Hand bookbinders, paper conservators and print studios need to press a freshly pasted book or a small stack of sheets flat and leave it while the paste dries. Boards and bricks do not press evenly, and large standing presses need a room of their own. We want a bench-top book press with a screw, worked by hand by one person. The work slides in from the front between boards.

The press lives indoors, near water and paste. It moves between tables, so it is not fastened down. It often stands in view of customers, who choose it partly because it looks at home beside old bindery equipment. The front needs a place for our name. It sells at a middle price: buyers pay for something that lasts, but cost still matters in every piece.

We have a small iron foundry and a general machine shop, with welding, sheet-metal work, painting and polishing. Outside suppliers offer bar, plate, forgings, mouldings, plating, heat treatment and standard hardware.

| Need | Target or limit |
|---|---|
| Yearly volume | 1,000 |
| Sheet pressed over its whole area | A4, 297 × 210 mm |
| Opening for the work | at least 60 mm |
| Force on centred work, 100 N from each hand, press standing loose | at least 5 kN |
| Closing from fully open | 12 s at most |
| Holding | stays shut overnight, unattended, with ordinary oil or grease |
| Overload on centred work, 200 N from each hand | nothing cracks or bends |
| Evenness | grips a paper strip at all four corners |
| Overall width | 450 mm at most |
| Bench depth swept in use | 420 mm at most |
| Height in any position | 400 mm at most |
| Mass, for two people to carry | 35 kg at most |

---

**What the hands can give**

The force target sets the handle and the screw together. Within the 420 mm swept depth I can have a T-handle 364 mm long, with the middle of its grips 155 mm from the axis. Two hands of 100 N then give 100 × 0.31 = 31 N·m. A 200 mm handle with grips about 160 mm apart would give only 16 N·m, roughly half the force.

I start with a 24 mm trapezoidal thread of 4 mm pitch. With a single start, 60 mm of travel takes 15 turns, about 15 s at a turn a second, which is too slow. Two starts give a lead of 8 mm and halve that. Three starts would be quicker still, but the thread gets so steep that it may run back overnight.

At a mean diameter of 22 mm, the two-start lead angle is atan(8 / (π × 22)) = 6.6°. The thread alone holds only above a friction of about 0.11, and a greased thread can fall below that. So I let the foot of the screw help. It is a flat button 30 mm across, bearing on a hardened washer at a friction radius of 12.4 mm. Thread and foot together hold down to a friction of about 0.054; with three starts the limit would be 0.08. A ball-ended screw would press harder for the same pull, but it would give up this holding torque.

The foot costs some force. At a friction of 0.15 the thread takes 3.0 N·m per kN and the foot 1.9, so 31 N·m gives 31 / 4.9 = 6.3 kN. The overload is worse with good grease: 62 N·m at a friction of 0.10 gives 62 / 3.7 = 17 kN. I size the load path for that.

**A frame open at the front**

A C-frame is the easiest to load. But to reach the middle of an A4 sheet its throat must be 105 mm deep, and with a column 60 mm deep the moment is 17 kN × 135 mm = 2.3 kN·m. It also opens to one side, which makes the nip uneven. An arch on two legs shares the load evenly. With the bolts 342 mm apart the moment in the middle is 17 × 342 / 4 = 1.45 kN·m, and both sides stretch alike. The legs stand at the short ends of the bed, so the front stays open.

Bed and arch could be one casting, but then the arch would stand in the way of the face mill, and a platen 313 mm long over its tongues could not go in flat between guide faces 300 mm apart. So the yoke is separate and stands on two ears of the base, drawn down by an M16 bolt at each end. Each bolt carries 8.5 kN over 157 mm², or 54 MPa.

A welded steel frame would be strong enough, but it would not have the look that buyers want. At 1,000 a year sand patterns pay for themselves, and grey iron EN-GJL-250 suits the thick, rounded shapes. Its nominal strength is 250 MPa, less in thick sections, so I want working stresses well below 100 MPa.

The base is 50 mm high. A solid block of that height would weigh 298 × 244 × 50 mm × 7.2 g/cm³ = 26 kg, most of the allowance. Instead it has a 10 mm deck, outer walls and two ribs each way, open below so that the sand draws. A round pad in each corner of the hollow takes a rubber foot. The section modulus at the rim is about 21 cm³, so the overload gives about 69 MPa. The yoke's crown, 75 mm deep and bored for the nut, comes to a little less.

**Pressing flat without twisting the book**

The bed and platen are 298 × 244 mm. A flat platen 8 mm thick would see half the load at a quarter of its length, 8.5 kN × 74.5 mm = 633 N·m, on a modulus of 2.6 cm³. That is 243 MPa, at the point of breaking. So the top swells gently from 8 mm at the edge to a boss 21 mm high, which leaves 18 mm under the washer's pocket. I estimate 76 MPa there, still to be tested.

Friction at the foot tries to turn the platen and would twist the pasted work. A tongue at each end therefore runs in a groove inside each leg. The tongues are 11.3 mm wide in 12 mm grooves, and the foot has 0.5 mm of end play. This lets the platen settle on a book that is not quite even.

To raise the platen, a turned iron lifting plate passes over the thread and catches the wider foot. Three M6 screws hold it to the boss. At the top of the stroke it meets the crown, so the stop load runs straight from foot to plate to yoke and does not pull on those screws.

**The screw and its nut**

The screw is 42CrMo4, turned from bar and blackened. Centred, the overload puts 17 kN on a 19.5 mm core, 57 MPa. Off-centre work is what calls for the alloy: 7 kN at 50 mm is 350 N·m on 728 mm³, or about 480 MPa. Mild steel would bend. The bar must be bought quenched and tempered.

I could cut the thread straight into the yoke, but a worn thread would then scrap the whole yoke. A brass nut can be replaced, and it runs well on steel. Pressing pushes it upwards, away from the crown, so its collar cannot hold it. Its outside thread, M36 × 2, does, and a set screw from the back keeps it from unscrewing.

The handle is sand cast with its parting along its axis, then drilled and broached to take a 14 mm square on the screw. The square carries the torque; the brass washer and nut above only keep the hub down. These two are turned from stock bar. The nameplate, 41 × 25 mm on the front of the crown, is cut from brass sheet by laser, since 1,000 a year do not pay for a die. The iron is painted dark green against damp, with threads and bores masked. These and the blackened screw have only oil against rust, which is still to be tried near water.

I buy the M16 × 55 bolts and their washers, the 20 × 35 × 2.75 mm thrust washer, the four rubber feet, 20 mm across and 15 mm high with M6 studs, the M8 set screw, and the M6 and M2.5 screws.

**Putting it together**

The thrust washer goes into the platen, the screw stands on it, and the lifting plate drops over the screw and is fixed while everything is in the open. Four rubber feet are screwed into the base, and this unit is laid on its bed. The yoke comes down over the screw, its grooves taking the tongues, and is bolted from below. The nut runs down the screw into the crown and is locked. Nameplate, handle, washer and top nut follow.

**Check against the brief**

- A4 over its whole area: met on the drawing, 298 mm for a 297 mm sheet, but not yet sure in iron. Away from the tongues the ends of bed and platen are left as cast, and sand castings can vary by more than that 1 mm, so these ends must be cast a little longer. Beside each tongue the platen is milled to 298 mm over, which leaves (300 − 298) / 2 = 1 mm to each guide face; at 295 mm, 1 mm at each end of the sheet would not be pressed there. The tongue roots are milled from the ends with a radius of 1 mm, since 3 mm would foul the grooves.
- Opening: met, 67 mm for the 60 asked.
- Force: met by calculation on a dry bench, 6.3 kN; to be tested there and on a damp one. On a bare iron rim, weight 300 N × friction 0.4 × about 0.15 m would resist only 18 N·m, and the press would turn on the bench at about 3.7 kN. Resisting the full 31 N·m by weight would take 53 kg, and I keep the 35 kg limit. Instead the base stands on four rubber feet, 0.176 m from the axis. 5 kN takes 5 × 4.9 = 24.5 N·m, so they need a friction of 24.5 / (300 × 0.176) = 0.46. I take 0.6 for dry rubber, which resists 300 × 0.6 × 0.176 = 32 N·m, the whole pull. A wet bench may give less than 0.46, and one person with both hands on the handle cannot steady the base. That case stays open: it needs feet proven to grip when wet.
- Closing: met by calculation, 8.4 turns, about 8 s of the 12 allowed.
- Holding: met by calculation above a friction of 0.054; the overnight test is still to be done. Molybdenum or PTFE pastes must not be used.
- Overload: met by calculation, with the iron below 80 MPa; to be tested. This is for centred work only. A full pull on a small book well off the axis can bend the screw, so the press needs centring marks and a warning, neither of them in the model yet.
- Evenness: to be tested on each press with paper strips.
- Width: met, 401 mm of 450.
- Swept depth: met, 364 mm of 420.
- Height: met, 310 mm shut and 377 mm open, of 400, with the 15 mm rubber feet.
- Mass: met, 30.6 kg of 35.
- Volume: 1,000 a year suits the sand patterns and bar work; the pieces are not costed, so the middle price is not shown until that is done, before release.

design.py (build123d, millimetres) builds the pieces and their assembly, and ends with product, the parts list, where each made piece names the folder of its shop programs. Its other words: bodies: what moves as one, the first standing still; joints: a tree, each at 0 in the pose drawn; stops: copies that meet at the end of a range; loops: pins that close a linkage; order: each copy with the way it comes from, and how far; show: about six seconds of the product at work; yearly: how many are made in a year; spec: the ratings, loads, sizes and flows of such a product; turn: leaves its place by turning; lead: screwed in along its way.

FILE: design.py
"""Cast iron book press: a T-handle turns a two-start screw through an arched yoke and drives a platen on to a bed."""
import math

from build123d import *


DRAFT = 2  # of the sand castings, all in grey iron EN-GJL-250

# Base
BED_L, BED_W, BED_H, BED_CORNER, BED_DRAFT = 298, 244, 50, 2.5, 1
LEG_X, EAR_R, EAR_BLEND = 171, 29.5, 18
DECK, HOLLOW_L, HOLLOW_W, HOLLOW_ROUND = 10, 280, 226, 4  # hollow underside
RIB, RIB_X, RIB_Y = 8, 48, 22  # two ribs each way
RELIEF_Y, RELIEF_W, RELIEF_H = 68, 60, 2  # the base lies on its long walls and its middle to be milled; the rim is relieved between
DISH_D, DISH_H = 28, 5  # the yoke's feet bear on the ring round this dish
RECESS_D, RECESS_H, SPOT_D, SPOT_H = 40, 22, 34, 24  # room for the bolts' heads
BOLT_D, BOLT_PITCH, BOLT_L, BOLT_AF, BOLT_HEAD_H, BOLT_HOLE = 16, 2, 55, 24, 10, 17.5  # ISO 4017 M16 bolts, from below
BOLT_WASHER_D, BOLT_WASHER_H = 30, 3  # ISO 7089
RUBBER_D, RUBBER_H, RUBBER_X, RUBBER_Y, RUBBER_PAD = 20, 15, 137, 110, 11.5  # rubber feet, and the radius of their pads
STUD_D, STUD_PITCH, STUD_L, STUD_TAP, STUD_DRILL = 6, 1, 18, 20, 23  # their M6 studs, and the depths of the holes

# Yoke, from the underside of its feet
ARCH = [  # crown to leg: inner x, z; outer x, z; half thickness; fullness (2 is an ellipse)
    (0, 101, 0, 176, 33, 3.6),
    (17, 104, 17, 176, 31, 3.4),
    (34, 113, 34, 175.5, 27, 3),
    (52, 116, 53, 174.5, 24.5, 2.7),
    (73, 115.5, 76, 173, 23.5, 2.6),
    (96, 114.5, 103, 169.5, 23, 2.5),
    (119, 112, 131, 163, 22.5, 2.5),
    (137, 108, 157, 151, 22.5, 2.4),
    (148.5, 102.5, 178, 133, 22, 2.3),
    (152, 93, 189.5, 108, 22, 2.2),
    (152, 78, 192, 83, 22, 2.2),
    (152, 60, 192, 60, 22, 2.2),
    (152, 40, 192, 40, 22, 2.2),
]
LEG_H = 64  # the legs are straight below this
CROWN_TOP, CROWN_BOTTOM = 179.5, 104
CROWN_D, CROWN_WIDE, CROWN_H, CROWN_BLEND = 53, 59, 24, 5
BEAD_R, BEAD_H, BEAD_ROUND, PLINTH_H, COVE_H = 28.5, 12, 4, 3, 6
GUIDE_X, GUIDE_W, GUIDE_H = 150, 24, 96
GROOVE_X, GROOVE_W, GROOVE_END, GROOVE_RUNOUT = 157, 12, 88, 16  # bottom, width, height of the straight part and radius of the run-out
BOLT_TAP, BOLT_DRILL = 32, 37  # depths
CROWN_BORE, BUSH_TAP, BUSH_DRILL = 25, 36, 48

# Working thread: Tr24 x 8 (P4) with the ISO 2901 profile, two starts, right hand
SCREW_D, PITCH, STARTS, FLANK = 24, 4, 2, 15
LEAD = PITCH * STARTS
SCREW_ROOT, SCREW_TIP = 19.5, 1.4  # diameter and width at the bottom of the groove
NUT_BORE, NUT_ROOT, NUT_TIP = 20, 24.5, 1.35  # the same in the nut

# Screw nut, from the underside of its collar
COLLAR_D, COLLAR_STEP, COLLAR_TOP_D, COLLAR_H, COLLAR_ROUND = 47, 2.5, 44, 6, 2
BUSH_D, BUSH_PITCH, BUSH_L, BUSH_RELIEF_D, BUSH_RELIEF = 36, 2, 30, 33, 4  # M36 x 2 into the crown
SPIGOT_D, SPIGOT_L = 33.4, 15  # plain end, which the lock screw grips at any angle
MOUTH_D, MOUTH_H = 26, 2
PEG_D, PEG_DEPTH, PEG_R = 3.5, 3, 17  # for a pin spanner

# ISO 4029 M8 lock screw in the back of the crown: its cup point bites the screw nut and keeps it from unscrewing
LOCK_D, LOCK_PITCH, LOCK_L, LOCK_KEY, LOCK_SOCKET, LOCK_CUP, LOCK_DROP = 8, 1.25, 16, 4, 5, 5, 41

# Platen, from its face
PLATEN_EDGE, PLATEN_CROWN, PLATEN_ROUND = 8, 9, 1.5
BOSS_D, BOSS_H, BOSS_DRAFT, BOSS_ROUND = 88, 21, 10, 2.5
LEAF = [(111, 0), (116, 10), (123, 16), (127, 23)]  # outline of the pad under each lug
PAD_H, PAD_SLOPE, PAD_ROUND = 13.7, 6, 1.2
RIDGE_X, RIDGE, RIDGE_ROUND = 141, [(21, 8), (12, 12), (7.5, 18)], 5  # half width and height of the lug
LUG_X, LUG_W = 149, 54  # each end is milled back where it passes its leg
TONGUE_X, TONGUE_W, TONGUE_ROOT = 156.6, 11.3, 1
POCKET_D, POCKET_DEPTH = 35.5, 3
# The thrust disc is a hardened bearing washer LS 2035, wider than the foot, so that it stays still under it
DISC_D, DISC_BORE, DISC_H = 35, 20, 2.75

# Lifting plate and its three ISO 2009 M6 screws
PLATE_D, PLATE_H, STEP_D, STEP_H, PLATE_BORE, PLATE_ROUND = 78, 10, 43, 16, 25, 3
FIX_R, FIX_ANGLES, FIX_SLOTS = 29.5, (30, 150, 270), (-20, 35, 35)
FIX_D, FIX_PITCH, FIX_L, FIX_HEAD, FIX_HOLE, FIX_SINK, FIX_SLOT = 6, 1, 20, 11.3, 6.6, 12.6, (1.6, 1.4)
FIX_TAP, FIX_DRILL = 13, 15  # depths
SOCKET_D, SOCKET_H = 31, 6.25  # takes the screw's foot

# Screw, from the underside of its foot
FOOT_D, FOOT_H, FOOT_CHAMFER = 30, 6, 0.5  # button foot, whose friction on the thrust disc helps to hold the steep thread
THREAD_FROM, SHOULDER, SCREW_L = 22, 172, 223.5  # the thread's run-out is drawn square
SQUARE, SQUARE_D, SQUARE_L = 14, 18.4, 31
TOP_D, TOP_PITCH, TOP_RELIEF_D, TOP_RELIEF, TOP_CHAMFER = 12, 1.75, 9.4, 4, 1.3  # M12

# Handle, from the middle of its hub
HANDLE_L, HUB_D, HUB_H, HUB_BLEND = 364, 46, 34, 6
ARM = [(15, 14.5), (50, 13), (85, 13.5), (120, 16), (155, 19)]  # along, radius
HUB_SQUARE, HUB_PILOT = 14.1, 14.5
WASHER_D, WASHER_RIM, WASHER_TOP_D, WASHER_H, WASHER_BORE = 30, 2, 23, 4, 13
CAP_AF, CAP_H, CAP_DOME = 19, 12, [(11, 8), (9.5, 10.3), (7, 12)]  # radius, height

# Nameplate and its two ISO 1580 M2.5 screws
NAME_L, NAME_W, NAME_T, NAME_R = 41, 25, 1, 60
NAME_Y, NAME_Z, NAME_HOLE, NAME_ANGLE = -33.5, 142, 2.9, 15.5
PIN_D, PIN_PITCH, PIN_L, PIN_HEAD, PIN_HEAD_H, PIN_SLOT = 2.5, 0.45, 6, 5, 1.5, (0.6, 0.7)
PIN_TAP, PIN_DRILL = 6, 7.5  # depths

OPENING, HANDLE_TURN, CAP_TURN = 10, -17, 20
BED_Z = RUBBER_H + BED_H  # the bed above the bench
PLATEN_Z = BED_Z + OPENING
PLATE_Z = PLATEN_Z + BOSS_H
SCREW_Z = PLATE_Z + SOCKET_H - FOOT_H
NUT_Z = BED_Z + CROWN_TOP
HUB_Z = SCREW_Z + SHOULDER
RISE = BED_Z + CROWN_BOTTOM - PLATE_Z - STEP_H
NUT_GROOVE = (SCREW_Z + THREAD_FROM - NUT_Z + PITCH / 2 - LEAD * HANDLE_TURN / 360) % PITCH  # meets the screw's crest

UP = (Align.CENTER, Align.CENTER, Align.MIN)
DOWN = (Align.CENTER, Align.CENTER, Align.MAX)
LEGS = [Pos(-LEG_X, 0), Pos(LEG_X, 0)]
FEET = [Pos(i * RUBBER_X, j * RUBBER_Y) for i in (-1, 1) for j in (-1, 1)]
FIXINGS = [Rot(Z=a) * Pos(FIX_R, 0) for a in FIX_ANGLES]
LOCK = Pos(Z=-LOCK_DROP) * Rot(X=-90)  # from the top of the crown, pointing out at the back
NAME_AXIS = Pos(0, NAME_Y + NAME_R, NAME_Z)
NAME_PINS = [Rot(Z=a) * Pos(0, -NAME_R - NAME_T) * Rot(X=90) for a in (-NAME_ANGLE, NAME_ANGLE)]


def corners(sketch, x, y):
    """The corners of a sketch that lie nearest to (x, y) and its three mirror images."""
    return [sketch.vertices().sort_by_distance((i * x, j * y))[0] for i in (-1, 1) for j in (-1, 1)]


def rim(part, z, d):
    """The circular edges of that diameter at that height."""
    return part.edges().filter_by(GeomType.CIRCLE).filter_by(lambda e: math.dist((2 * e.radius, e.arc_center.Z), (d, z)) < 0.01)


def thread_grooves(root_d, open_d, tip, start, turns):
    """The grooves of the working thread, turn by turn, from start upward."""
    mouth = tip + abs(open_d - root_d) * math.tan(math.radians(FLANK))
    with BuildPart(mode=Mode.PRIVATE) as turn:
        with BuildSketch(Plane.XZ):
            with BuildLine():
                Polyline((root_d / 2, -tip / 2), (open_d / 2, -mouth / 2), (open_d / 2, mouth / 2), (root_d / 2, tip / 2), close=True)
            make_face()
        sweep(path=Edge.make_helix(LEAD, LEAD, root_d / 2), is_frenet=True)
    return [Pos(Z=start + k * LEAD) * Rot(Z=360 / STARTS * s) * turn.part for k in range(turns) for s in range(STARTS)]


def base_casting():
    """The base between its face and its rim, as it is moulded."""
    with BuildPart() as base:
        with BuildSketch(Plane.XY.offset(BED_H)) as plan:
            RectangleRounded(BED_L, BED_W, BED_CORNER)
            SlotCenterToCenter(2 * LEG_X, 2 * EAR_R)
            fillet(corners(plan, BED_L / 2, EAR_R), EAR_BLEND)
        extrude(amount=-BED_H, taper=BED_DRAFT)
        # Hollow underside: nine bays between the ribs, and a recess for each bolt's head
        with BuildPart(mode=Mode.SUBTRACT) as hollow:
            with BuildSketch() as bays:
                Rectangle(HOLLOW_L, HOLLOW_W)
                with GridLocations(0, 2 * RIB_Y, 1, 2):
                    Rectangle(BED_L, RIB, mode=Mode.SUBTRACT)
                with GridLocations(2 * RIB_X, 0, 2, 1):
                    Rectangle(RIB, BED_W, mode=Mode.SUBTRACT)
                fillet(bays.vertices(), 2 * HOLLOW_ROUND)
            extrude(amount=BED_H - DECK, taper=DRAFT)
            fillet(hollow.edges().group_by(Axis.Z)[-1], HOLLOW_ROUND)
            with Locations(FEET):  # pads for the rubber feet
                Cone(RUBBER_PAD, RUBBER_PAD + BED_H * math.tan(math.radians(DRAFT)), BED_H, align=UP, mode=Mode.SUBTRACT)
            with BuildSketch():
                with Locations(LEGS):
                    Circle(RECESS_D / 2)
            extrude(amount=RECESS_H, taper=DRAFT)
            fillet(hollow.edges(Select.LAST).group_by(Axis.Z)[-1], HOLLOW_ROUND / 2)
        with GridLocations(0, 2 * RELIEF_Y, 1, 2):
            Box(2 * LEG_X, RELIEF_W, RELIEF_H, align=UP, mode=Mode.SUBTRACT)
        with BuildSketch(Plane.XY.offset(BED_H)):
            with Locations(LEGS):
                Circle(DISH_D / 2)
        extrude(amount=-DISH_H, taper=DRAFT, mode=Mode.SUBTRACT)
        fillet(base.edges(Select.LAST).group_by(Axis.Z)[0], HOLLOW_ROUND / 2)
    return base.part


def make_base():
    with BuildPart() as base:
        add(base_casting())
        with Locations(LEGS):
            Cylinder(SPOT_D / 2, SPOT_H, align=UP, mode=Mode.SUBTRACT)
            Hole(BOLT_HOLE / 2)
        # Threads for the rubber feet
        with Locations([foot * Rot(X=180) for foot in FEET]):
            Hole(STUD_D / 2, STUD_TAP)
            Hole((STUD_D - STUD_PITCH) / 2, STUD_DRILL)
    return base.part


def arch_section(x0, z0, x1, z1, half, fullness):
    """A full oval from a point inside the arch to one outside it."""
    middle, inward = Vector(x0 + x1, 0, z0 + z1) / 2, Vector(x0 - x1, 0, z0 - z1) / 2
    ways = [(math.cos(math.radians(a)), math.sin(math.radians(a))) for a in range(0, 360, 18)]
    points = [middle + (inward * c + Vector(0, half * s, 0)) / (abs(c) ** fullness + abs(s) ** fullness) ** (1 / fullness) for c, s in ways]
    return Face(Wire([Edge.make_spline(points, periodic=True, parameters=list(range(len(points) + 1)))]))


def arch_rows():
    """The rows from just beyond the crown to one leg, with a fair row between each two."""
    beyond = [(-x0, z0, -x1, z1, *rest) for x0, z0, x1, z1, *rest in ARCH[4:0:-1]]
    rows = [*beyond, *ARCH, [2 * p - q for p, q in zip(ARCH[-1], ARCH[-2])]]
    fair = []
    for four in zip(rows, rows[1:], rows[2:], rows[3:]):
        fair += [[(9 * (b + c) - a - d) / 16 for a, b, c, d in zip(*four)], four[2]]
    return fair


def yoke_casting():
    """The yoke as it is moulded, with the beads whole and the guide strips plain."""
    with BuildPart(mode=Mode.PRIVATE) as foot:
        with BuildSketch(Plane.YZ):
            with BuildLine():
                plinth = Polyline((0, BEAD_H + COVE_H), (0, 0), (BEAD_R, 0), (BEAD_R, PLINTH_H - 1), (BEAD_R - 1, PLINTH_H))
                bead = ThreePointArc(plinth @ 1, (BEAD_R, (PLINTH_H + BEAD_H) / 2), (BEAD_R - BEAD_ROUND, BEAD_H))
                cove = RadiusArc(bead @ 1, (BEAD_R - 10, BEAD_H + COVE_H), 3 * COVE_H)
                Line(cove @ 1, plinth @ 0)
            make_face()
        revolve()
        with Locations((GUIDE_X - LEG_X, 0)):
            Box(BEAD_R, GUIDE_W, GUIDE_H, align=(Align.MIN, Align.CENTER, Align.MIN))
    with BuildPart() as yoke:
        loft([arch_section(*row) for row in arch_rows()])
        split(bisect_by=Plane.XY.offset(LEG_H))
        extrude(yoke.faces().sort_by(Axis.Z)[0], amount=LEG_H - BEAD_H / 2)
        # Crown boss, blended into the arch
        with BuildSketch(Plane.XZ.shift_origin((0, 0, CROWN_TOP))):
            with BuildLine():
                side = ThreePointArc((CROWN_D / 2, 0), (CROWN_WIDE / 2, -CROWN_H / 2), (CROWN_D / 2, -CROWN_H))
                Polyline(side @ 1, (0, -CROWN_H), (0, 0), side @ 0)
            make_face()
        revolve()
        fillet(yoke.edges(Select.NEW), CROWN_BLEND)
        # Beaded foot with its guide strip, and the other half
        with Locations(LEGS[1]):
            add(foot.part)
        split(bisect_by=Plane.YZ)
        mirror(about=Plane.YZ)
        # Seat of the nameplate
        with BuildPart():
            with BuildSketch(Plane.XZ.shift_origin((0, 0, NAME_Z))):
                Ellipse((NAME_L - NAME_T) / 2, (NAME_W - NAME_T) / 2)
            extrude(amount=NAME_R)
            with Locations(NAME_AXIS):
                Cylinder(NAME_R, 2 * NAME_W, mode=Mode.INTERSECT)
    return yoke.part


def make_yoke():
    with BuildPart() as yoke:
        add(yoke_casting())
        # Upper stop, guide faces and grooves
        Cylinder(CROWN_D / 2, CROWN_BOTTOM, align=UP, mode=Mode.SUBTRACT)
        Box(2 * GUIDE_X, 2 * EAR_R, GUIDE_H, align=UP, mode=Mode.SUBTRACT)
        with BuildSketch(Plane.XZ):
            with GridLocations(2 * (GROOVE_X - GROOVE_RUNOUT), 0, 2, 1):
                SlotCenterToCenter(2 * GROOVE_END, 2 * GROOVE_RUNOUT, rotation=90)
        extrude(amount=GROOVE_W / 2, both=True, mode=Mode.SUBTRACT)
        # Threads for the bolts, the screw nut, its lock screw and the nameplate
        with Locations([leg * Rot(X=180) for leg in LEGS]):
            Hole(BOLT_D / 2, BOLT_TAP)
            Hole((BOLT_D - BOLT_PITCH) / 2, BOLT_DRILL)
        with Locations((0, 0, CROWN_TOP)):
            Hole(BUSH_D / 2, BUSH_TAP)
            Hole((BUSH_D - BUSH_PITCH) / 2, BUSH_DRILL)
            Hole(CROWN_BORE / 2, CROWN_TOP)
            with Locations(LOCK):
                Cylinder(LOCK_D / 2, CROWN_D, align=UP, mode=Mode.SUBTRACT)
        with Locations([NAME_AXIS * place * Pos(Z=-NAME_T) for place in NAME_PINS]):
            Hole(PIN_D / 2, PIN_TAP)
            Hole((PIN_D - PIN_PITCH) / 2, PIN_DRILL)
    return yoke.part


def platen_casting(stock=3):
    """The platen above its face as it is moulded, with stock on the ends of its lugs."""
    crown = Face.make_bezier_surface([[(i * BED_L / 2, j * BED_W / 2, PLATEN_EDGE + 4 * PLATEN_CROWN * (i == j == 0)) for j in (-1, 0, 1)] for i in (-1, 0, 1)])
    with BuildPart(mode=Mode.PRIVATE) as lug:
        # Leaf-shaped pad
        with BuildSketch():
            with BuildLine():
                leaf = Spline(*LEAF, tangents=((0.2, 1), (0.4, 1)))
                Polyline(leaf @ 1, (BED_L, LEAF[-1][1]), (BED_L, 0))
                mirror(about=Plane.XZ)
            make_face()
        extrude(amount=BOSS_H)
        split(bisect_by=Plane(Pos(*LEAF[0], PAD_H) * Rot(Y=PAD_SLOPE)), keep=Keep.BOTTOM)
        fillet(lug.faces().filter_by(lambda f: f.normal_at().Z > 0.9).edges(), PAD_ROUND)
        # Ridge that carries the tongue
        with BuildSketch(Plane.YZ.offset(RIDGE_X)) as ridge:
            Polygon((0, PLATEN_EDGE), *RIDGE, (0, RIDGE[-1][1]), align=None)
            fillet([v for v in ridge.vertices() if v.X > 0 and v.Y > PLATEN_EDGE], RIDGE_ROUND)
        revolve(axis=Axis((RIDGE_X, 0, 0), (0, 0, 1)), revolution_arc=180)
        extrude([ridge.sketch.face(), ridge.sketch.face().mirror(Plane.XZ)], amount=LEG_X - RIDGE_X, dir=(1, 0, 0))
        split(bisect_by=Plane(Pos(TONGUE_X + stock, 0) * Rot(Y=90 - DRAFT)), keep=Keep.BOTTOM)
    with BuildPart() as platen:
        with BuildSketch():
            RectangleRounded(BED_L, BED_W, BED_CORNER)
        extrude(amount=BOSS_H, taper=DRAFT)
        extrude(crown, amount=BOSS_H, dir=(0, 0, 1), mode=Mode.SUBTRACT)
        fillet(platen.faces().sort_by(Axis.Z)[-1].edges(), PLATEN_ROUND)
        # Boss
        with BuildSketch(Plane.XY.offset(BOSS_H)):
            Circle(BOSS_D / 2)
        extrude(amount=PLATEN_EDGE - BOSS_H, taper=-BOSS_DRAFT)
        fillet([*platen.edges(Select.NEW), *rim(platen, BOSS_H, BOSS_D)], BOSS_ROUND)
        add(lug.part)
        mirror(lug.part, about=Plane.YZ)
    return platen.part


def make_platen():
    with BuildPart() as platen:
        add(platen_casting())
        # Tongues
        with BuildSketch() as waste:
            Rectangle(2 * LEG_X, LUG_W)
            Rectangle(2 * LUG_X, LUG_W, mode=Mode.SUBTRACT)
            Rectangle(2 * TONGUE_X, TONGUE_W, mode=Mode.SUBTRACT)
            fillet(corners(waste, LUG_X, TONGUE_W / 2) + corners(waste, LUG_X, LUG_W / 2), TONGUE_ROOT)
        extrude(amount=BOSS_H, mode=Mode.SUBTRACT)
        # Pocket for the thrust disc, and threads for the lifting plate
        with Locations((0, 0, BOSS_H)):
            Hole(POCKET_D / 2, POCKET_DEPTH)
            with Locations(FIXINGS):
                Hole(FIX_D / 2, FIX_TAP)
                Hole((FIX_D - FIX_PITCH) / 2, FIX_DRILL)
    return platen.part


def make_thrust_disc():
    with BuildPart() as disc:
        Cylinder(DISC_D / 2, DISC_H, align=UP)
        Hole(DISC_BORE / 2)
    return disc.part


def make_lifting_plate():
    with BuildPart() as plate:
        Cylinder(PLATE_D / 2, PLATE_H, align=UP)
        Cylinder(STEP_D / 2, STEP_H, align=UP)
        fillet(rim(plate, PLATE_H, PLATE_D) + rim(plate, STEP_H, STEP_D), PLATE_ROUND)
        Hole(PLATE_BORE / 2)
        Cylinder(SOCKET_D / 2, SOCKET_H, align=UP, mode=Mode.SUBTRACT)
        with Locations([Pos(Z=PLATE_H) * place for place in FIXINGS]):
            CounterSinkHole(FIX_HOLE / 2, FIX_SINK / 2, counter_sink_angle=90)
    return plate.part


def make_screw():
    neck = SHOULDER + SQUARE_L
    with BuildPart() as screw:
        Cylinder(FOOT_D / 2, FOOT_H, align=UP)
        chamfer(rim(screw, 0, FOOT_D), FOOT_CHAMFER)
        with Locations((0, 0, FOOT_H)):
            Cylinder(SCREW_D / 2, SHOULDER - FOOT_H, align=UP)
        chamfer(rim(screw, SHOULDER, SCREW_D), 1)
        add(thread_grooves(SCREW_ROOT, SCREW_D + 1, SCREW_TIP, THREAD_FROM, (SHOULDER - THREAD_FROM) // LEAD + 1), mode=Mode.SUBTRACT)
        # Square drive
        with BuildSketch(Plane.XY.offset(SHOULDER)):
            Circle(SQUARE_D / 2)
            Rectangle(SQUARE, SQUARE, mode=Mode.INTERSECT)
        extrude(amount=SQUARE_L)
        # Thread for the handle nut
        with Locations((0, 0, neck)):
            Cylinder(TOP_RELIEF_D / 2, TOP_RELIEF, align=UP)
        with Locations((0, 0, SCREW_L)):
            Cylinder(TOP_D / 2, SCREW_L - neck - TOP_RELIEF, align=DOWN)
        chamfer(rim(screw, SCREW_L, TOP_D), TOP_CHAMFER)
    return screw.part


def make_screw_nut():
    with BuildPart() as nut:
        Cylinder(COLLAR_D / 2, COLLAR_STEP, align=UP)
        Cylinder(COLLAR_TOP_D / 2, COLLAR_H, align=UP)
        fillet(rim(nut, COLLAR_H, COLLAR_TOP_D), COLLAR_ROUND)
        Cylinder(BUSH_RELIEF_D / 2, BUSH_RELIEF, align=DOWN)
        with Locations((0, 0, -BUSH_L)):
            Cylinder(BUSH_D / 2, BUSH_L - BUSH_RELIEF, align=UP)
            chamfer(rim(nut, -BUSH_L, BUSH_D), (BUSH_D - SPIGOT_D) / 2)
            Cylinder(SPIGOT_D / 2, SPIGOT_L, align=DOWN)
        Hole(NUT_BORE / 2)
        for end in (Pos(Z=COLLAR_H), Pos(Z=-BUSH_L - SPIGOT_L) * Rot(X=180)):
            with Locations(end):
                Cone(NUT_BORE / 2, MOUTH_D / 2, MOUTH_H, align=DOWN, mode=Mode.SUBTRACT)
        with Locations((0, 0, COLLAR_H)):
            with PolarLocations(PEG_R, 2):
                Hole(PEG_D / 2, PEG_DEPTH)
        add(thread_grooves(NUT_ROOT, NUT_BORE - 1, NUT_TIP, NUT_GROOVE - 7 * LEAD, 9), mode=Mode.SUBTRACT)
    return nut.part

def handle_casting():
    """The handle as it is moulded: the whole ball is the stock on its hub."""
    with BuildPart() as handle:
        with BuildSketch() as outline:
            with BuildLine():
                arm = Spline(*ARM, tangents=((1, -0.07), (1, 0)))
                EllipticalCenterArc((ARM[-1][0], 0), HANDLE_L / 2 - ARM[-1][0], ARM[-1][1], arc_size=90)
                Polyline(arm @ 0, (0, ARM[0][1]), (0, 0), (HANDLE_L / 2, 0))
            make_face()
            mirror(about=Plane.YZ)
            Circle(HUB_D / 2)
            split(bisect_by=Plane.XZ, keep=Keep.BOTTOM)
            fillet([v for v in outline.vertices() if v.Y > 0 and 0 < abs(v.X) < HUB_D / 2], HUB_BLEND)
        revolve(axis=Axis.X)
    return handle.part


def make_handle():
    with BuildPart() as handle:
        add(handle_casting())
        with Locations((0, 0, HUB_H), (0, 0, -HUB_H)):
            Box(HUB_D, HUB_D, HUB_H, mode=Mode.SUBTRACT)
        Hole(HUB_PILOT / 2)
        Box(HUB_SQUARE, HUB_SQUARE, HUB_D, mode=Mode.SUBTRACT)
    return handle.part


def make_handle_washer():
    with BuildPart() as washer:
        Cylinder(WASHER_D / 2, WASHER_RIM, align=UP)
        with Locations((0, 0, WASHER_RIM)):
            Cone(WASHER_D / 2, WASHER_TOP_D / 2, WASHER_H - WASHER_RIM, align=UP)
        Hole(WASHER_BORE / 2)
    return washer.part


def make_handle_nut():
    with BuildPart() as nut:
        with BuildSketch(Plane.XZ):
            with BuildLine():
                dome = ThreePointArc(*CAP_DOME)
                Polyline(dome @ 1, (0, CAP_H), (0, 0), (CAP_AF / 2 - 0.5, 0), (CAP_DOME[0][0], 1), dome @ 0)
            make_face()
        revolve()
        with BuildSketch():
            RegularPolygon(CAP_AF / 2, 6, major_radius=False)
        extrude(amount=CAP_H, mode=Mode.INTERSECT)
        Hole(TOP_D / 2)
    return nut.part

def make_nameplate():
    with BuildPart() as plate:
        with BuildSketch(Plane.XZ):
            Ellipse(NAME_L / 2, NAME_W / 2)
        extrude(amount=2 * NAME_R)
        Cylinder(NAME_R + NAME_T, 2 * NAME_W, mode=Mode.INTERSECT)
        Cylinder(NAME_R, 2 * NAME_W, mode=Mode.SUBTRACT)
        with Locations(NAME_PINS):
            Hole(NAME_HOLE / 2, 2 * NAME_T)
    return plate.part


def make_nameplate_screw():
    with BuildPart() as screw:
        Cylinder(PIN_HEAD / 2, PIN_HEAD_H, align=UP)
        fillet(rim(screw, PIN_HEAD_H, PIN_HEAD), 1)
        Cylinder(PIN_D / 2, PIN_L, align=DOWN)
        with Locations((0, 0, PIN_HEAD_H)):
            Box(PIN_HEAD + 1, *PIN_SLOT, align=DOWN, mode=Mode.SUBTRACT)
    return screw.part


def make_plate_screw():
    with BuildPart() as screw:
        Cone(FIX_D / 2, FIX_SINK / 2, (FIX_SINK - FIX_D) / 2, align=DOWN)
        Cylinder(FIX_HEAD / 2, FIX_L, align=DOWN, mode=Mode.INTERSECT)
        Cylinder(FIX_D / 2, FIX_L, align=DOWN)
        Box(FIX_SINK, *FIX_SLOT, align=DOWN, mode=Mode.SUBTRACT)
    return screw.part


def make_lock_screw():
    with BuildPart() as screw:
        Cylinder(LOCK_D / 2, LOCK_L, align=UP)
        chamfer(rim(screw, 0, LOCK_D), (LOCK_D - LOCK_CUP) / 2 - 0.1)
        Cone(LOCK_CUP / 2, 0, 0.3 * LOCK_CUP, align=UP, mode=Mode.SUBTRACT)
        with BuildSketch(Plane.XY.offset(LOCK_L)):
            RegularPolygon(LOCK_KEY / 2, 6, major_radius=False)
        extrude(amount=-LOCK_SOCKET, mode=Mode.SUBTRACT)
    return screw.part


def make_yoke_bolt():
    with BuildPart() as bolt:
        Cylinder(BOLT_D / 2, BOLT_L, align=DOWN)
        chamfer(rim(bolt, -BOLT_L, BOLT_D), 0.6)
        with BuildSketch():
            RegularPolygon(BOLT_AF / 2, 6, major_radius=False)
        extrude(amount=BOLT_HEAD_H)
    return bolt.part


def make_bolt_washer():
    with BuildPart() as washer:
        Cylinder(BOLT_WASHER_D / 2, BOLT_WASHER_H, align=UP)
        Hole((BOLT_D + 1) / 2)
    return washer.part


def make_rubber_foot():
    with BuildPart() as foot:
        Cylinder(RUBBER_D / 2, RUBBER_H, align=UP)
        with Locations((0, 0, RUBBER_H)):
            Cylinder(STUD_D / 2, STUD_L, align=UP)
    return foot.part


if __name__ == "__main__":
    yoke_bolt, bolt_washer = make_yoke_bolt(), make_bolt_washer()
    plate_screw, nameplate_screw = make_plate_screw(), make_nameplate_screw()
    rubber_foot = make_rubber_foot()
    assembly = Compound(children=[
        Pos(Z=RUBBER_H) * make_base(),  # Base-1
        Pos(Z=BED_Z) * make_yoke(),  # Yoke-1
        *[leg * Pos(Z=RUBBER_H + SPOT_H - BOLT_WASHER_H) * bolt_washer for leg in LEGS],  # Bolt washer
        *[leg * Pos(Z=RUBBER_H + SPOT_H - BOLT_WASHER_H) * Rot(X=180) * yoke_bolt for leg in LEGS],  # Yoke bolt
        *[foot * rubber_foot for foot in FEET],  # Rubber foot
        Pos(Z=NUT_Z) * make_screw_nut(),  # Screw nut-1
        Pos(Z=NUT_Z) * LOCK * Pos(Z=SPIGOT_D / 2) * make_lock_screw(),  # Lock screw-1
        Pos(Z=BED_Z) * NAME_AXIS * make_nameplate(),  # Nameplate-1
        *[Pos(Z=BED_Z) * NAME_AXIS * place * Rot(Z=60) * nameplate_screw for place in NAME_PINS],  # Nameplate screw
        Pos(Z=PLATEN_Z) * make_platen(),  # Platen-1
        Pos(Z=PLATE_Z - POCKET_DEPTH) * make_thrust_disc(),  # Thrust disc-1
        Pos(Z=PLATE_Z) * make_lifting_plate(),  # Lifting plate-1
        *[Pos(Z=PLATE_Z + PLATE_H) * place * Rot(Z=a) * plate_screw for place, a in zip(FIXINGS, FIX_SLOTS)],  # Plate screw
        Pos(Z=SCREW_Z) * Rot(Z=HANDLE_TURN) * make_screw(),  # Screw-1
        Pos(Z=HUB_Z + HUB_H / 2) * Rot(Z=HANDLE_TURN) * make_handle(),  # Handle-1
        Pos(Z=HUB_Z + HUB_H) * make_handle_washer(),  # Handle washer-1
        Pos(Z=HUB_Z + HUB_H + WASHER_H) * Rot(Z=CAP_TURN) * make_handle_nut(),  # Handle nut-1
    ])

GREEN = "#12301f paint"
ABOVE, BELOW = [0, 0, 1], [0, 0, -1]
SHUT, OPEN = -360 * OPENING / LEAD, 360 * RISE / LEAD
PLATE_SCREWS = ["Plate screw-1", "Plate screw-2", "Plate screw-3"]


def thread(male, d, pitch, z0, z1, x=0):
    return {"male": male, "d": d, "pitch": pitch, "from": [x, 0, z0], "to": [x, 0, z1]}


product = {
    "name": "Book press",
    "yearly": 1000,
    "pieces": {
        "Base": {"folder": "base", "material": "cast iron", "finish": GREEN},
        "Yoke": {"folder": "yoke", "material": "cast iron", "finish": GREEN, "threads": [
            thread(False, BUSH_D, BUSH_PITCH, CROWN_TOP, CROWN_TOP - BUSH_TAP), *[thread(False, BOLT_D, BOLT_PITCH, 0, BOLT_TAP, x) for x in (-LEG_X, LEG_X)],
            {"male": False, "d": LOCK_D, "pitch": LOCK_PITCH, "from": [0, ARCH[0][4], CROWN_TOP - LOCK_DROP], "to": [0, SPIGOT_D / 2, CROWN_TOP - LOCK_DROP]}]},
        "Platen": {"folder": "platen", "material": "cast iron", "finish": GREEN},
        "Handle": {"folder": "handle", "material": "cast iron", "finish": GREEN},
        "Lifting plate": {"folder": "lifting_plate", "material": "cast iron", "finish": GREEN},
        "Screw": {"folder": "screw", "material": "alloy steel 42CrMo4", "finish": "blackened steel", "threads": [thread(True, TOP_D, TOP_PITCH, SCREW_L, SHOULDER + SQUARE_L + TOP_RELIEF)]},
        "Screw nut": {"folder": "screw_nut", "material": "brass C360", "finish": "brass", "threads": [thread(True, BUSH_D, BUSH_PITCH, -BUSH_L, -BUSH_RELIEF)]},
        "Handle nut": {"folder": "handle_nut", "material": "brass C360", "finish": "brass", "threads": [thread(False, TOP_D, TOP_PITCH, 0, CAP_H)]},
        "Handle washer": {"folder": "handle_washer", "material": "brass C360", "finish": "brass"},
        "Nameplate": {"folder": "nameplate", "material": "brass C260", "finish": "brass"},
        "Yoke bolt": {"bought": f"ISO4017 M{BOLT_D}x{BOLT_L}"},
        "Bolt washer": {"bought": f"ISO7089 M{BOLT_D}"},
        "Rubber foot": {"bought": "rubber buffer with one stud, 20 x 15, M6 x 18", "material": "rubber", "finish": "#1c1c1c rubber", "grams": 13,
                        "threads": [thread(True, STUD_D, STUD_PITCH, RUBBER_H, RUBBER_H + STUD_L)]},
        "Thrust disc": {"bought": "hardened and ground thrust washer LS 2035, 20 x 35 x 2.75", "material": "bearing steel 100Cr6", "finish": "steel", "grams": 14},
        "Lock screw": {"bought": "cup point set screw ISO 4029 M8 x 16", "material": "steel", "finish": "blackened steel", "grams": 4,
                       "threads": [thread(True, LOCK_D, LOCK_PITCH, 0, LOCK_L)]},
        "Plate screw": {"bought": "slotted countersunk screw ISO 2009 M6 x 20", "material": "steel", "finish": "blackened steel", "grams": 4,
                        "threads": [thread(True, FIX_D, FIX_PITCH, -(FIX_SINK - FIX_D) / 2, -FIX_L)]},
        "Nameplate screw": {"bought": "slotted pan head screw ISO 1580 M2.5 x 6", "material": "brass", "finish": "brass", "grams": 0.4,
                            "threads": [thread(True, PIN_D, PIN_PITCH, 0, -PIN_L)]},
    },
    "bodies": {
        "frame": ["Base-1", "Yoke-1"],
        "screw": ["Screw-1", "Handle-1", "Handle washer-1", "Handle nut-1"],
        "platen": ["Platen-1", "Thrust disc-1", "Lifting plate-1", *PLATE_SCREWS],
    },
    "joints": [
        {"name": "turn", "type": "screw", "on": "frame", "moves": "screw", "at": [0, 0, NUT_Z], "axis": ABOVE, "pitch": LEAD, "range": [SHUT, OPEN]},
        {"name": "lift", "type": "slide", "on": "frame", "moves": "platen", "at": [0, 0, PLATEN_Z], "axis": ABOVE, "range": [-OPENING, RISE]},
    ],
    # The foot has 0.5 of end play: the screw turns 22 degrees more after the platen lands, and then bears on the disc
    "loops": [{"between": ["platen", "screw"], "at": [0, 0, PLATE_Z], "axis": ABOVE}],
    "stops": [
        {"joint": "turn", "at": SHUT, "between": ["Platen-1", "Base-1"]},
        {"joint": "turn", "at": OPEN, "between": ["Lifting plate-1", "Yoke-1"]},
    ],
    "order": [
        {"group": "ram", "steps": [
            {"put": ["Platen-1"]},
            {"put": ["Thrust disc-1"], "from": ABOVE, "travel": 20},
            {"put": ["Screw-1"], "from": ABOVE, "travel": 20},
            {"put": ["Lifting plate-1"], "from": ABOVE, "travel": 230},
            {"put": PLATE_SCREWS, "from": ABOVE, "travel": 30},
        ]},
        {"put": ["Base-1"]},
        {"put": [f"Rubber foot-{k}" for k in range(1, 5)], "from": BELOW, "travel": 30},
        {"put": ["@ram"], "from": ABOVE, "travel": 30},
        {"put": ["Yoke-1"], "from": ABOVE, "travel": 260},
        {"put": ["Bolt washer-1", "Bolt washer-2"], "from": BELOW, "travel": 30},
        {"put": ["Yoke bolt-1", "Yoke bolt-2"], "from": BELOW, "travel": 80},
        # The nut runs down the screw to the crown; from there the screw is turned along with it
        {"put": ["Screw nut-1"], "from": ABOVE, "travel": 125, "lead": LEAD, "at": [0, 0, NUT_Z]},
        {"put": ["Lock screw-1"], "from": [0, 1, 0], "travel": 30},
        {"put": ["Nameplate-1"], "from": [0, -1, 0], "travel": 20},
        *[{"put": [f"Nameplate screw-{k}"], "from": list(Plane(place).z_dir), "travel": 20} for k, place in enumerate(NAME_PINS, 1)],
        {"put": ["Handle-1"], "from": ABOVE, "travel": 60},
        {"put": ["Handle washer-1"], "from": ABOVE, "travel": 25},
        {"put": ["Handle nut-1"], "from": ABOVE, "travel": 20},
    ],
    "show": [{"move": {"turn": 2160}, "seconds": 2.5}, {"move": {"turn": SHUT}, "seconds": 3}, {"move": {"turn": 0}, "seconds": 0.8}],
    "spec": {
        "size": [400, 244, 320],
        "grams": 30600,
        "work": [{"drive": "turn", "by": "arm", "out": "lift", "travel": OPENING + RISE, "newtons": 7000}],  # 110 N at each grip
        "loads": [{"joint": "turn", "newton_metres": 62}],  # a full pull of 200 N at each grip
    },
}
